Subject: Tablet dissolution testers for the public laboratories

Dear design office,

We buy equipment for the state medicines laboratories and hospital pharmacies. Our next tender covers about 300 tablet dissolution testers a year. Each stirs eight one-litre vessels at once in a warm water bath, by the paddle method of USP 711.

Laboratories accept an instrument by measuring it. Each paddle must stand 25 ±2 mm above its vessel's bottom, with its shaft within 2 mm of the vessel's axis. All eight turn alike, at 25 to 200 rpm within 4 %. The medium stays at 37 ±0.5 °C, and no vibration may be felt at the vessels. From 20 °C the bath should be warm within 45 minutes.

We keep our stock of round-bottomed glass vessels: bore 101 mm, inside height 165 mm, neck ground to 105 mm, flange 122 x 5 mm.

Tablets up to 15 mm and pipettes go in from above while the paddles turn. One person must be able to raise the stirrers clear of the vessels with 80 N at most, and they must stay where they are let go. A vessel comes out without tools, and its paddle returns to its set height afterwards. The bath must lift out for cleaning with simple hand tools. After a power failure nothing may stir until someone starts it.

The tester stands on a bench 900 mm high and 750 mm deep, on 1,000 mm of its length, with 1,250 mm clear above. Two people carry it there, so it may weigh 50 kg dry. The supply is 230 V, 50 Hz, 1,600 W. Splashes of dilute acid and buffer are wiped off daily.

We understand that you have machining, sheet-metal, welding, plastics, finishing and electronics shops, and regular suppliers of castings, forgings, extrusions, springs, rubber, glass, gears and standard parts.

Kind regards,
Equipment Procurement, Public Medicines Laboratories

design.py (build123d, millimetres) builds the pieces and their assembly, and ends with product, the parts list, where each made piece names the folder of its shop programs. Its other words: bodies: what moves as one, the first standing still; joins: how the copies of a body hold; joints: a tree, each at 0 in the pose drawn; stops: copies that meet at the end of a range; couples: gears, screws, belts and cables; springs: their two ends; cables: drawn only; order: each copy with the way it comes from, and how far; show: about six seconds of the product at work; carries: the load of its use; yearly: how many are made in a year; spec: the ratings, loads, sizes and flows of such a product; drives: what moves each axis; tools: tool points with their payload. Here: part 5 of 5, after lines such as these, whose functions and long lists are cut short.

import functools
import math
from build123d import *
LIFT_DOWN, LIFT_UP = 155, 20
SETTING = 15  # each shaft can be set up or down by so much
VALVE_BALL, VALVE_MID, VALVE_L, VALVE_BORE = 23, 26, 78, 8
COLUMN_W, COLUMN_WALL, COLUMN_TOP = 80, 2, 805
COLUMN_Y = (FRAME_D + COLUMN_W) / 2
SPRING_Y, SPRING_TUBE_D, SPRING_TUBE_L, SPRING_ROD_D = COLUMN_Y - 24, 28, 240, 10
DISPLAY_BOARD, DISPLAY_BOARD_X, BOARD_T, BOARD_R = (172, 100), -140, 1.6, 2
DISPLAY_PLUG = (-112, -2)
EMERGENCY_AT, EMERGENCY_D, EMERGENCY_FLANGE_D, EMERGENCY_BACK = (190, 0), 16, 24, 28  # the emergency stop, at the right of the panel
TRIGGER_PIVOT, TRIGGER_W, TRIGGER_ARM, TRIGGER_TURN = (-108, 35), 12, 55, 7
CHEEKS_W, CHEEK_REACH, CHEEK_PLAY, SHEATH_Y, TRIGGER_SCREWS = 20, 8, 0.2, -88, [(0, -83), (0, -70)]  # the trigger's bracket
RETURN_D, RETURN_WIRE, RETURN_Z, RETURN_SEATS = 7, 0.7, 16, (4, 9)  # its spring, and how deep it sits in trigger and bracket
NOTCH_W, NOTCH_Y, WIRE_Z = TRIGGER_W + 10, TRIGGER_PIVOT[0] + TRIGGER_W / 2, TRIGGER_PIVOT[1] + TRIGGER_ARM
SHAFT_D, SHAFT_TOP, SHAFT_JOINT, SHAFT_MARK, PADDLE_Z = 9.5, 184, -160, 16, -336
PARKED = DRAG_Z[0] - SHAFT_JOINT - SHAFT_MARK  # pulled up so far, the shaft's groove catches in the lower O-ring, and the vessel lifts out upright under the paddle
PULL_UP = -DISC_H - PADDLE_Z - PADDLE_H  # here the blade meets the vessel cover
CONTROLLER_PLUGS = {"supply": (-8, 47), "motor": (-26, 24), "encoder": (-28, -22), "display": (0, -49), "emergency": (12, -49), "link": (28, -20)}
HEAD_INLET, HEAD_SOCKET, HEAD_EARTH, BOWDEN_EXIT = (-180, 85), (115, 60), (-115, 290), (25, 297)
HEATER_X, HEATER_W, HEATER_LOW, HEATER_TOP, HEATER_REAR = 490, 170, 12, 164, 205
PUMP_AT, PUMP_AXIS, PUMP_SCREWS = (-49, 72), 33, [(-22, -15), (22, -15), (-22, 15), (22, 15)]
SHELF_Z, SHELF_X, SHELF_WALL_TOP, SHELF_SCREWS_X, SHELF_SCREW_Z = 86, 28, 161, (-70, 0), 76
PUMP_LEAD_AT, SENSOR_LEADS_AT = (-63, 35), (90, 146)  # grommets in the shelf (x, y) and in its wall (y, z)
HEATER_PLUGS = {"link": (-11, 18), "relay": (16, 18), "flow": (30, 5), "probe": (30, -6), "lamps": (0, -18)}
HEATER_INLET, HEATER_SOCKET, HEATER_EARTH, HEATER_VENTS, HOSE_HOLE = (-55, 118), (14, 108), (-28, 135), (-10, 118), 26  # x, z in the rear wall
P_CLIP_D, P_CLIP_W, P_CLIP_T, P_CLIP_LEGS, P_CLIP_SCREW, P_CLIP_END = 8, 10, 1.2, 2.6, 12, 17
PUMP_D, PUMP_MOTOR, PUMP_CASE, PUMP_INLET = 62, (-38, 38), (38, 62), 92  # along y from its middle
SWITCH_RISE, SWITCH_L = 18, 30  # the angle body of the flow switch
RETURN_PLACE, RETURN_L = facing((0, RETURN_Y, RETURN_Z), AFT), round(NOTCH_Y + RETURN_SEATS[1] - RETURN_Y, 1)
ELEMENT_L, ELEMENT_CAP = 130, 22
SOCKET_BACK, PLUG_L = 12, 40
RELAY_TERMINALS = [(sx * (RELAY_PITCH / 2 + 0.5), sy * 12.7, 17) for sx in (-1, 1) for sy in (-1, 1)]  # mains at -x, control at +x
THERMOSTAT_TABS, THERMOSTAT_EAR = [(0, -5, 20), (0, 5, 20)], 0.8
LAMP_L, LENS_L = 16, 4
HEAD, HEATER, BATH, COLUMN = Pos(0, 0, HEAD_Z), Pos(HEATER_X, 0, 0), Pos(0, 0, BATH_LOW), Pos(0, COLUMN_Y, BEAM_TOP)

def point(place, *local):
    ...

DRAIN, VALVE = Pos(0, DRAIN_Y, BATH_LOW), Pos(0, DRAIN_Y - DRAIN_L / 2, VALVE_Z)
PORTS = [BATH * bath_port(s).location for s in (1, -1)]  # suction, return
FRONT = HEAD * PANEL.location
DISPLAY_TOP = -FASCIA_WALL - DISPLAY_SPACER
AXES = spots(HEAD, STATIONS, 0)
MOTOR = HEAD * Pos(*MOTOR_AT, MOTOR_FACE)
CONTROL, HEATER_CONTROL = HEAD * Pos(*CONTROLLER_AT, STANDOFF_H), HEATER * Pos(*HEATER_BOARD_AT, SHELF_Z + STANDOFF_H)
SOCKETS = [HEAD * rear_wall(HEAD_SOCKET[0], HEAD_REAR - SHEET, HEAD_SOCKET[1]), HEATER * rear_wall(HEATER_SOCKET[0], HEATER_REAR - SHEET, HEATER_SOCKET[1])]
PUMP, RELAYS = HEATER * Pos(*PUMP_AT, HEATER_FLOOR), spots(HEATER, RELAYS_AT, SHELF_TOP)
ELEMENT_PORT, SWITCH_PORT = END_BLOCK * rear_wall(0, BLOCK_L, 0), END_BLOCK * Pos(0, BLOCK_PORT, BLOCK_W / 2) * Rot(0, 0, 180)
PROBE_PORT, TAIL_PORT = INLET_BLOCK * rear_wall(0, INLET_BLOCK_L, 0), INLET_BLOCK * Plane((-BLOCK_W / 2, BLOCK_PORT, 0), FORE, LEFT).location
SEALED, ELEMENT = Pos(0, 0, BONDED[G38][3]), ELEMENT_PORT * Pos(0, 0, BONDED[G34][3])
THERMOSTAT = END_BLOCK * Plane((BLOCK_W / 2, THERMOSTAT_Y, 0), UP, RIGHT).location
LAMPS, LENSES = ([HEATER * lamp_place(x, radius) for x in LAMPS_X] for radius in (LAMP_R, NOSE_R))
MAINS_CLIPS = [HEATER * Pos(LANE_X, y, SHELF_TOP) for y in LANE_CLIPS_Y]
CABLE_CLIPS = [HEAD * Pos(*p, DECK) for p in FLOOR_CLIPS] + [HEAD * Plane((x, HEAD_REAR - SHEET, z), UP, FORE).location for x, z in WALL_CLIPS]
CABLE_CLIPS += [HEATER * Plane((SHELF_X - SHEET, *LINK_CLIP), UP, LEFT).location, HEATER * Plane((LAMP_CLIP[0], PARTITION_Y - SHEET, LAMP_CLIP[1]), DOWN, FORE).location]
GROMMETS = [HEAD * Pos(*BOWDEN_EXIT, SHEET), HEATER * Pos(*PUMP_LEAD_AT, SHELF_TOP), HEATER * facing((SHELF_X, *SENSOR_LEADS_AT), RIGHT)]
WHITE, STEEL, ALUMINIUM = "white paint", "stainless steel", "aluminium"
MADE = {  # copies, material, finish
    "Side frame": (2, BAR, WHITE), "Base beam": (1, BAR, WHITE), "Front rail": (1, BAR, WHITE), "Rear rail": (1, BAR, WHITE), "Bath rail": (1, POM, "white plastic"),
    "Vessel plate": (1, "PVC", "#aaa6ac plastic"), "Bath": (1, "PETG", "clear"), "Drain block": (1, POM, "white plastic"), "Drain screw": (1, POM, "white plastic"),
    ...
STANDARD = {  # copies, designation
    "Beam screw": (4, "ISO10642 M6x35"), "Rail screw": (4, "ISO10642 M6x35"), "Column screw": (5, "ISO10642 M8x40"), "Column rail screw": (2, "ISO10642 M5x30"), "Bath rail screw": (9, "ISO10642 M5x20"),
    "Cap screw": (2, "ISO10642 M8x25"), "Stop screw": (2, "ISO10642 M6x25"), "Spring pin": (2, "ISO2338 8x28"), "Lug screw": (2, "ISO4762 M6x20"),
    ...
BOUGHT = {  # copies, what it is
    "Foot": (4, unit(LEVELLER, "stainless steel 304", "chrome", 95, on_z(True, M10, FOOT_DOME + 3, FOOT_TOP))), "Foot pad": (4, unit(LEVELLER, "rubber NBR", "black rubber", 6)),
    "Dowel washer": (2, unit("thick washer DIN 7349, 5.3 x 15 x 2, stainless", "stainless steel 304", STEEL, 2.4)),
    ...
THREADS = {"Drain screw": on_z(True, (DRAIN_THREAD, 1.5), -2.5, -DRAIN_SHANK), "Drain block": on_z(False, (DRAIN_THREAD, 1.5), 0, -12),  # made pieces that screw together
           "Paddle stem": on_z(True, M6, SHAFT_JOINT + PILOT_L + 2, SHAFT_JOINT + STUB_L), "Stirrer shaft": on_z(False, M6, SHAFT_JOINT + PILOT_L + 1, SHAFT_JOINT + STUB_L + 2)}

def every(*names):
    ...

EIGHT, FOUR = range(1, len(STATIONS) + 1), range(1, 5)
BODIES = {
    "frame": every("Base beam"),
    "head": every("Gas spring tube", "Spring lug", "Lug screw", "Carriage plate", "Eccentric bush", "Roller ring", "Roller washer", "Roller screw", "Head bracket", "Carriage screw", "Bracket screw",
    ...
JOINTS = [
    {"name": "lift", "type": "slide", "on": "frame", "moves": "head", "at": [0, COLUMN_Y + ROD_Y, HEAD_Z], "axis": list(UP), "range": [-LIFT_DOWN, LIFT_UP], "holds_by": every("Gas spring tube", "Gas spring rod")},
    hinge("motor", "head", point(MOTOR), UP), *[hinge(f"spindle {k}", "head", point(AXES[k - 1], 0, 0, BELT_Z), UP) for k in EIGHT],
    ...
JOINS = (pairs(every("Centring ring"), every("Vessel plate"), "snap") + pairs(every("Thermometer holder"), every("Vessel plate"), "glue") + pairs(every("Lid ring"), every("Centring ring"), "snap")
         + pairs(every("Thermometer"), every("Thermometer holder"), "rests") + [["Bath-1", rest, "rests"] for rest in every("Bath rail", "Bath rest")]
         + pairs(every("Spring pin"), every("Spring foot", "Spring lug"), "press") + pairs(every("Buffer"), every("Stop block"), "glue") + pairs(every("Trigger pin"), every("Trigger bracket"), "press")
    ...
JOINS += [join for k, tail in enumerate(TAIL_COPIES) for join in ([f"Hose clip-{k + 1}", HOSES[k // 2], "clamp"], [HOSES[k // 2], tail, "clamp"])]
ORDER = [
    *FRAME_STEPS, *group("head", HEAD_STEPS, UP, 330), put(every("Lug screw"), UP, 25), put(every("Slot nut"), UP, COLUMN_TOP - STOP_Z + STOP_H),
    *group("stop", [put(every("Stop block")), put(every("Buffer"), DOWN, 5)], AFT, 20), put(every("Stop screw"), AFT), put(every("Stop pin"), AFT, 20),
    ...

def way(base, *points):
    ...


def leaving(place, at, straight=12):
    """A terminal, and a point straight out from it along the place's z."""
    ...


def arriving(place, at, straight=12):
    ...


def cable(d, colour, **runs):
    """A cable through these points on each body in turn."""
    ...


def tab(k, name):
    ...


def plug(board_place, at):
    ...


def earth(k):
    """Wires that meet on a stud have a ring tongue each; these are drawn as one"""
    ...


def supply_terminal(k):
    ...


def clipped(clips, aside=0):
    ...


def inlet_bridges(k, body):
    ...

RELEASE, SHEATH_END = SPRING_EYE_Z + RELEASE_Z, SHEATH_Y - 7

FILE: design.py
HEAD_CABLES = [
    *inlet_bridges(0, "head"), cable(2.4, "brown", head=tab(0, "L out") + way(HEAD, (-150, 248, 80)) + supply_terminal(0)), cable(2.4, "blue", head=tab(0, "N out") + way(HEAD, (-165, 243, 80)) + supply_terminal(1)),
    cable(2.4, "green", head=tab(0, "PE") + way(HEAD, (-195, 258, 55), (-190, 282, 35), (-170, 290, 14)) + earth(0)[::-1]),
    cable(2.4, "green", head=earth(0) + way(HEAD, (-160, 288, 25), (-158, 280, 50)) + supply_terminal(2)),
    cable(2.4, "green", head=earth(0) + way(HEAD, (-205, 296, 14), (-235, 294, 45), (-243, 272, 115), (-250, 255, 70), (-258, 276, 24)) + earth(2)[::-1]),
    *[cable(2, colour, head=supply_terminal(k)[::-1] + way(HEAD, (-170, 235, 70), (-125, 275, 100 + x)) + clipped(CABLE_CLIPS[3:5], -x) + way(HEAD, (190, 280, 77 - x))
            + plug(CONTROL, (CONTROLLER_PLUGS["supply"][0] + x, CONTROLLER_PLUGS["supply"][1]))) for k, colour, x in ((5, "red", -2), (4, "black", 2))],
    cable(4, "black", head=way(MOTOR, (21, 0, -70), (33, 0, -69), (48, 25, -62)) + plug(CONTROL, CONTROLLER_PLUGS["motor"])),
    cable(3, "grey", head=way(MOTOR, (0, -20, -91), (0, -34, -88), (20, -46, -70), (45, -20, -58)) + plug(CONTROL, CONTROLLER_PLUGS["encoder"])),
    cable(4, "grey", head=plug(CONTROL, CONTROLLER_PLUGS["display"])[::-1] + way(HEAD, (200, 145, 50), (158, 140, 24)) + clipped(CABLE_CLIPS[:3], -2) + way(HEAD, (125, -148, 35), (70, -144, 60), (-70, -142, 62))
          + arriving(FRONT, (*DISPLAY_PLUG, DISPLAY_TOP - BOARD_T - 6), -12)),
    cable(3, "grey", head=plug(CONTROL, CONTROLLER_PLUGS["emergency"])[::-1] + way(HEAD, (212, 138, 52), (160, 133, 24)) + clipped(CABLE_CLIPS[:3], 2.2) + way(HEAD, (152, -139, 27), (174, -137, 42))
          + arriving(FRONT, (*EMERGENCY_AT, -EMERGENCY_BACK), -12)),
    cable(5, "grey", head=leaving(SOCKETS[0], (0, 0, -SOCKET_BACK), -12) + way(HEAD, (150, 262, 65), (225, 215, 60)) + plug(CONTROL, CONTROLLER_PLUGS["link"])),
    cable(1.5, "grey", trigger=way(HEAD, (0, NOTCH_Y - TRIGGER_W - 4, WIRE_Z)), head=way(HEAD, (0, SHEATH_END, WIRE_Z))) | {"finish": STEEL},  # the release wire, and its sheath
    cable(5, "black", head=way(HEAD, (0, SHEATH_END, WIRE_Z), (0, SHEATH_Y + 10, WIRE_Z), (0, -52, WIRE_Z), (-26, -8, 68), (-28, 110, 62), (-55, 142, 62), (-105, 175, 62), (-110, 265, 60), (-85, 297, 56), (-5, 297, 50),
                               (*BOWDEN_EXIT, 18), (*BOWDEN_EXIT, -20), (*BOWDEN_EXIT, -60)),
          frame=[(30, 385, RELEASE + 40), (10, 340, RELEASE - 15), (0, 295, RELEASE), (0, COLUMN_Y + COLUMN_W / 2, RELEASE), (0, SPRING_Y + 30, RELEASE), (0, SPRING_Y + 7, RELEASE)]),
    cable(6, "grey", head=leaving(SOCKETS[0], (0, 0, PLUG_L), 10) + way(HEAD, (100, 385, 20), (75, 385, -60)),
          frame=[(120, 420, 3), (400, 400, 3), (475, 360, 22), (HEATER_X + HEATER_SOCKET[0], 305, 80)] + arriving(SOCKETS[1], (0, 0, PLUG_L), 15))]


def element_tab(side):
    return arriving(ELEMENT, (6 * side, 0, ELEMENT_CAP + 7))


def thermostat_tab(k):
    x, y, z = THERMOSTAT_TABS[k]
    return arriving(THERMOSTAT, (x, y, z - 1))


def lane(k, clips=MAINS_CLIPS):
    """The way of one of five wires through these mains clips, toward the front."""
    x, z = (2.5 * f(math.radians(72 * k)) for f in (math.sin, math.cos))
    return [p for clip in clips for p in way(clip, *[(x, y, P_CLIP_T + P_CLIP_D / 2 + z) for y in (8, 0, -8)])]


def relay_terminal(relay_no, k):
    return arriving(RELAYS[relay_no], RELAY_TERMINALS[k])


def pump_lead(k):
    """From the motor's rear, up through the shelf's grommet."""
    x, y = [(1.8, 0.6), (0, -1.6), (-1.8, 0.6)][k]
    return (way(PUMP, (-3 * k, PUMP_MOTOR[0], PUMP_AXIS), (-3 * k, PUMP_MOTOR[0] - 8, PUMP_AXIS), (-6 - 3 * k, PUMP_MOTOR[0] - 15, PUMP_AXIS + 12))
            + way(GROMMETS[1], (x, y, -10), (x, y, 0), (x, y, 10)))


def sensor_lead(aside):
    return way(HEATER, *[(SHELF_X + x, SENSOR_LEADS_AT[0] + aside, SENSOR_LEADS_AT[1]) for x in (9, 0, -8)])


CHASSIS_PE, COVER_PE, SHELF_PE, PARTITION_PE, BLOCK_PE = (earth(k) for k in (1, 3, 4, 5, 6))
MAINS_WIRES = [
    *inlet_bridges(1, "frame"), cable(2.8, "brown", frame=tab(1, "L out") + way(HEATER, (-46, 143, 131)) + relay_terminal(0, 1)),
    cable(2.8, "black", frame=relay_terminal(0, 0)[::-1] + way(HEATER, (-53, 104, 125), (-64, 92, 114), (-71, 81, 97)) + lane(1, MAINS_CLIPS[1:])
          + way(HEATER, (-66, -16, 91), (-45, -20, 76), (-15, -16, 68)) + thermostat_tab(1)),
    cable(2.8, "black", frame=thermostat_tab(0)[::-1] + way(HEATER, (-6, -38, 67), (12, -68, 65), (37, -80, 66)) + element_tab(-1)),
    cable(2.8, "blue", frame=tab(1, "N out") + way(HEATER, (-67, 149, 124), (-74, 137, 101)) + lane(0) + way(HEATER, (-68, -24, 93), (-20, -68, 80), (30, -81, 77), (52, -81, 74)) + element_tab(1)),
    cable(2, "brown", frame=relay_terminal(0, 1)[::-1] + way(HEATER, (-44, 126, 131), (-44, 96, 131)) + relay_terminal(1, 1)),
    cable(2, "black", frame=pump_lead(0) + way(HEATER, (-59, 40, 118), (-50, 52, 126)) + relay_terminal(1, 0)),
    cable(2, "blue", frame=pump_lead(2) + way(HEATER, (-68, 46, 107), (-77, 72, 105), (-78, 96, 96)) + lane(4, MAINS_CLIPS[:1])[::-1] + way(HEATER, (-78, 137, 100), (-71, 147, 128)) + tab(1, "N out")[::-1])]
EARTH_WIRES = [
    cable(2.8, "green", frame=tab(1, "PE") + way(HEATER, (-44, 152, 105), (-31, 163, 102), (-28, 185, 96)) + CHASSIS_PE[::-1]),
    cable(2.8, "green", frame=CHASSIS_PE + way(HEATER, (-38, 193, 95), (-49, 180, 92)) + SHELF_PE[::-1]),
    cable(2.8, "green", frame=CHASSIS_PE + way(HEATER, (-39, 197, 92), (-62, 190, 90.5), (-76, 160, 90.5)) + lane(3)
          + way(HEATER, (-76, -20, 90), (-55, -48, 94), (20, -60, 92), (57, -63, 91)) + BLOCK_PE[::-1]),
    cable(2.8, "green", frame=BLOCK_PE + way(HEATER, (60, -61, 97), (42, -52, 101), (30, -28, 104)) + PARTITION_PE[::-1]),
    cable(2, "green", frame=pump_lead(1) + way(HEATER, (-64, 42, 113), (-62, 68, 105), (-68, 92, 92)) + lane(2, MAINS_CLIPS[:1])[::-1] + way(HEATER, (-68, 148, 92), (-52, 166, 94)) + SHELF_PE[::-1]),
    # The only wire to the cover: its loop lets the cover slide forward, lift off and stand beside the heater.
    cable(2.8, "green", frame=CHASSIS_PE + way(HEATER, (-20, 187, 97), (-14, 170, 110), (-13, 140, 128), (-13, 85, 126), (-12, 70, 140), (-10, 85, 154), (-6, 135, 150), (-2, 166, 124), (0, 184, 113)) + COVER_PE[::-1])]
SIGNAL_LEADS = [
    cable(5, "grey", frame=leaving(SOCKETS[1], (0, 0, -SOCKET_BACK), -12) + clipped(CABLE_CLIPS[5:6]) + way(HEATER, (19, 85, 120), (12, 58, 137), (-10, 42, 137))
          + plug(HEATER_CONTROL, HEATER_PLUGS["link"])),
    *[cable(1.4, colour, frame=plug(HEATER_CONTROL, (HEATER_PLUGS["relay"][0] + x, HEATER_PLUGS["relay"][1]))[::-1] + way(HEATER_CONTROL, (HEATER_PLUGS["relay"][0] + x, HEATER_PLUGS["relay"][1] + 8, 24 + 3 * pole))
            + way(RELAYS[k], (RELAY_TERMINALS[pole][0] + x - 2, RELAY_TERMINALS[pole][1] - 7, 30 + 3 * pole)) + relay_terminal(k, pole))
      for k, pole, x, colour in ((0, 2, -3.75, "red"), (0, 3, -1.25, "black"), (1, 2, 1.25, "red"), (1, 3, 3.75, "black"))],
    cable(3, "black", frame=leaving(SWITCH_PORT * SEALED, (0, SWITCH_L / 2 + 3, SWITCH_RISE + 13.5), 10) + way(HEATER, (54, 45, 147), (50, 78, 147)) + sensor_lead(-1.9)
          + way(HEATER, (8, 76, 146), (14, 42, 145)) + plug(HEATER_CONTROL, HEATER_PLUGS["flow"])),
    cable(3, "white", frame=leaving(PROBE_PORT * SEALED, (0, 0, 24), 10) + way(HEATER, (44, 188, 80), (37, 178, 108), (48, 140, 138), (50, 102, 146)) + sensor_lead(1.9)
          + way(HEATER, (4, 79, 150), (10, 34, 149)) + plug(HEATER_CONTROL, HEATER_PLUGS["probe"])),
    *[cable(1.2, colour, frame=leaving(lamp, (x, 0, -LAMP_L), -10) + way(HEATER, (62 + 2 * pins + x, -30, 123 - pins - x)) + clipped(CABLE_CLIPS[6:], 0.6 * (pins + x))
            + way(HEATER, (-4 + pins + x, -5, 129 - pins - x)) + plug(HEATER_CONTROL, (HEATER_PLUGS["lamps"][0] + 1.5 * pins + x, HEATER_PLUGS["lamps"][1])))
      for lamp, pins in zip(LAMPS, (-2.5, 2.5)) for x, colour in ((-1.25, "red"), (1.25, "black"))]]

product = {
    "name": "Tablet dissolution tester, eight stations, with flow heater",
    "yearly": 300,
    "pieces": {**{name: {"folder": name.lower().replace(" ", "_"), "material": material, "finish": finish} | ({"threads": [THREADS[name]]} if name in THREADS else {}) for name, (_, material, finish) in MADE.items()},
               **{name: {"bought": what, "finish": STEEL} for name, (_, what) in STANDARD.items()}, **{name: what for name, (_, what) in BOUGHT.items()}},
    "bodies": BODIES,
    "joins": JOINS,
    "joints": JOINTS,
    "stops": [{"joint": "lift", "at": -LIFT_DOWN, "between": every("Carriage plate", "Stop block")}, {"joint": "lift", "at": LIFT_UP, "between": every("Carriage plate", "Buffer")},
              {"joint": "trigger", "at": 0, "between": every("Trigger", "Trigger bracket")}, {"joint": "trigger", "at": TRIGGER_TURN, "between": every("Trigger", "Drive plate")},
              *[{"joint": "drain", "at": end, "between": every("Valve handle", "Drain valve")} for end in (0, 90)],
              *[{"joint": f"stirrer {k}", "at": at, "between": [f"{a}-{k}", f"{b}-{k}"]} for k in EIGHT for at, a, b in ((0, "Collar", "Spindle"), (PULL_UP, "Paddle blade", "Vessel cover"))],
              *[{"joint": f"collar {k}", "at": s * SETTING, "between": [f"Stirrer shaft-{k}", f"Shaft set screw-{k}"]} for k in EIGHT for s in (-1, 1)]],
    "couples": [*[{"follows": f"spindle {k}", "drive": "motor", "between": [f"Spindle pulley-{k}", "Motor pulley-1"], "belt": "Belt-1"} for k in EIGHT],
                *[{"follows": f"idler {k}", "drive": "motor", "between": [f"Idler-{k}", "Motor pulley-1"], "belt": "Belt-1", "crossed": True} for k in FOUR],
                *[{"follows": f"roller {k}", "drive": "lift", "between": [f"Roller-{k}", f"Guide rod-{2 - k % 2}"], "friction": True} for k in FOUR]],
    "springs": [{"copy": "Trigger spring-1", "from": ["trigger", list(point(HEAD * RETURN_PLACE, RETURN_D / 2, 0, 0))], "to": ["head", list(point(HEAD * RETURN_PLACE, RETURN_D / 2, 0, RETURN_L))]}],
    "drives": [{"joint": "motor", "by": every("Gear motor", "Motor shaft"), "rated": 0.8, "peak": 1.0, "speed": 3000, "brake": False},
               {"joint": "pump", "by": every("Pump", "Impeller"), "rated": 0.02, "peak": 0.03, "speed": 16800, "brake": False}],
    # The paddles carry no weight: their load is the medium's drag, about 0.01 N m each at 250 rpm
    "tools": [{"on": f"Paddle blade-{k}", "at": list(point(AXES[k - 1], 0, 0, PADDLE_Z)), "payload_kg": 0} for k in EIGHT],
    "carries": [{"on": every("Vessel"), "newtons": 80}, {"on": every("Bath"), "newtons": 250}],
    # Rails and what hangs on them:
    # 230 V, head: inlet with switch and fuse (T 2 A) -> power supply (24 V, 4.5 A). The earth goes to a stud in the tray, and from there to the supply and to a stud in the cover.
    # 24 V: controller board (fuse 4 A) -> stop relay -> RUN; -> fuse 0.5 A -> BATH; and over the link cable to the heater board and its lamps.
    # RUN, 24 V: -> DRV8874 (one way only; limits the current to 3.5 A on a jam) -> gear motor (2.7 A at its rated torque).
    # BATH, 24 V, 45 mA: over the link cable to the inputs of both solid state relays. It doesn't pass the stop relay: the bath warms up and stays warm with the stirrers at rest.
    # 5 V, 1 A, from the controller's converter: processor, stop latch, buzzer, encoder (encoder lead), display board (display lead).
    # The stop and start keys have lines of their own in the display lead, and work a latch that no program can override: stop, or a loss of power, drops the stop relay,
    # and the stirrers stay off until start is pressed. A diode parts the start key from the latch, and each has its input at the processor. The motor has no brake; the gas spring locks the lift.
    # The emergency stop has a lead of its own. One of its contacts feeds the latch and the other the stop relay's coil, so that letting it out starts nothing.
    # The key above start turns the thermostat on and off; the heater's own switch cuts pump and element whatever the processor does.
    # 230 V, heater: inlet with switch and fuse (T 10 A) -> second relay -> pump (15 W), and -> first relay -> 50 C cut-out -> element (1200 W, 5.2 A) with its thermal fuse.
    # The flow switch lies in series with the first relay's input, and the processor stops the pump if it stays open.
    # The earth goes to a stud in the chassis, and from there to the cover, to the shelf and on to the pump, and to the heating tube and on to the partition.
    # The PT100 lies in the water that comes from the bath. It goes to the amplifier on the heater board, which makes its own 3.3 V, and over the link cable to the processor.
    # Two detachable mains cords plug into the inlets; they are left out
    "cables": HEAD_CABLES + MAINS_WIRES + EARTH_WIRES + SIGNAL_LEADS,
    "order": ORDER,
    "show": [{"move": {"trigger": TRIGGER_TURN}, "seconds": 0.2}, {"move": {"lift": -LIFT_DOWN}, "seconds": 1}, {"move": {"trigger": 0}, "seconds": 0.2},
             {"move": {"motor": -2880, "pump": 7200}, "seconds": 2.4, "steady": True}, {"move": {"trigger": TRIGGER_TURN}, "seconds": 0.2}, {"move": {"lift": 0}, "seconds": 1}, {"move": {"trigger": 0}, "seconds": 0.2},
             *[{"move": {f"stirrer {k}": height for k in EIGHT}, "seconds": 0.8} for height in (PARKED, 0)]],
    "spec": {"grams": 38000, "volts": 230, "watts": 1600, "hot": {"Heating element-1": 110},
             "flows": [{"of": "water", "bar": 0.02, "in": list(point(DRAIN)), "out": list(point(VALVE, 0, 2 - VALVE_L, 0)), "open": {"drain": 90}, "shut": {"drain": 0}, "bore": 7},
                       {"of": "water", "bar": 0.3, "in": list(point(PORTS[0])), "out": list(point(PORTS[1])), "bore": 6}]},
}
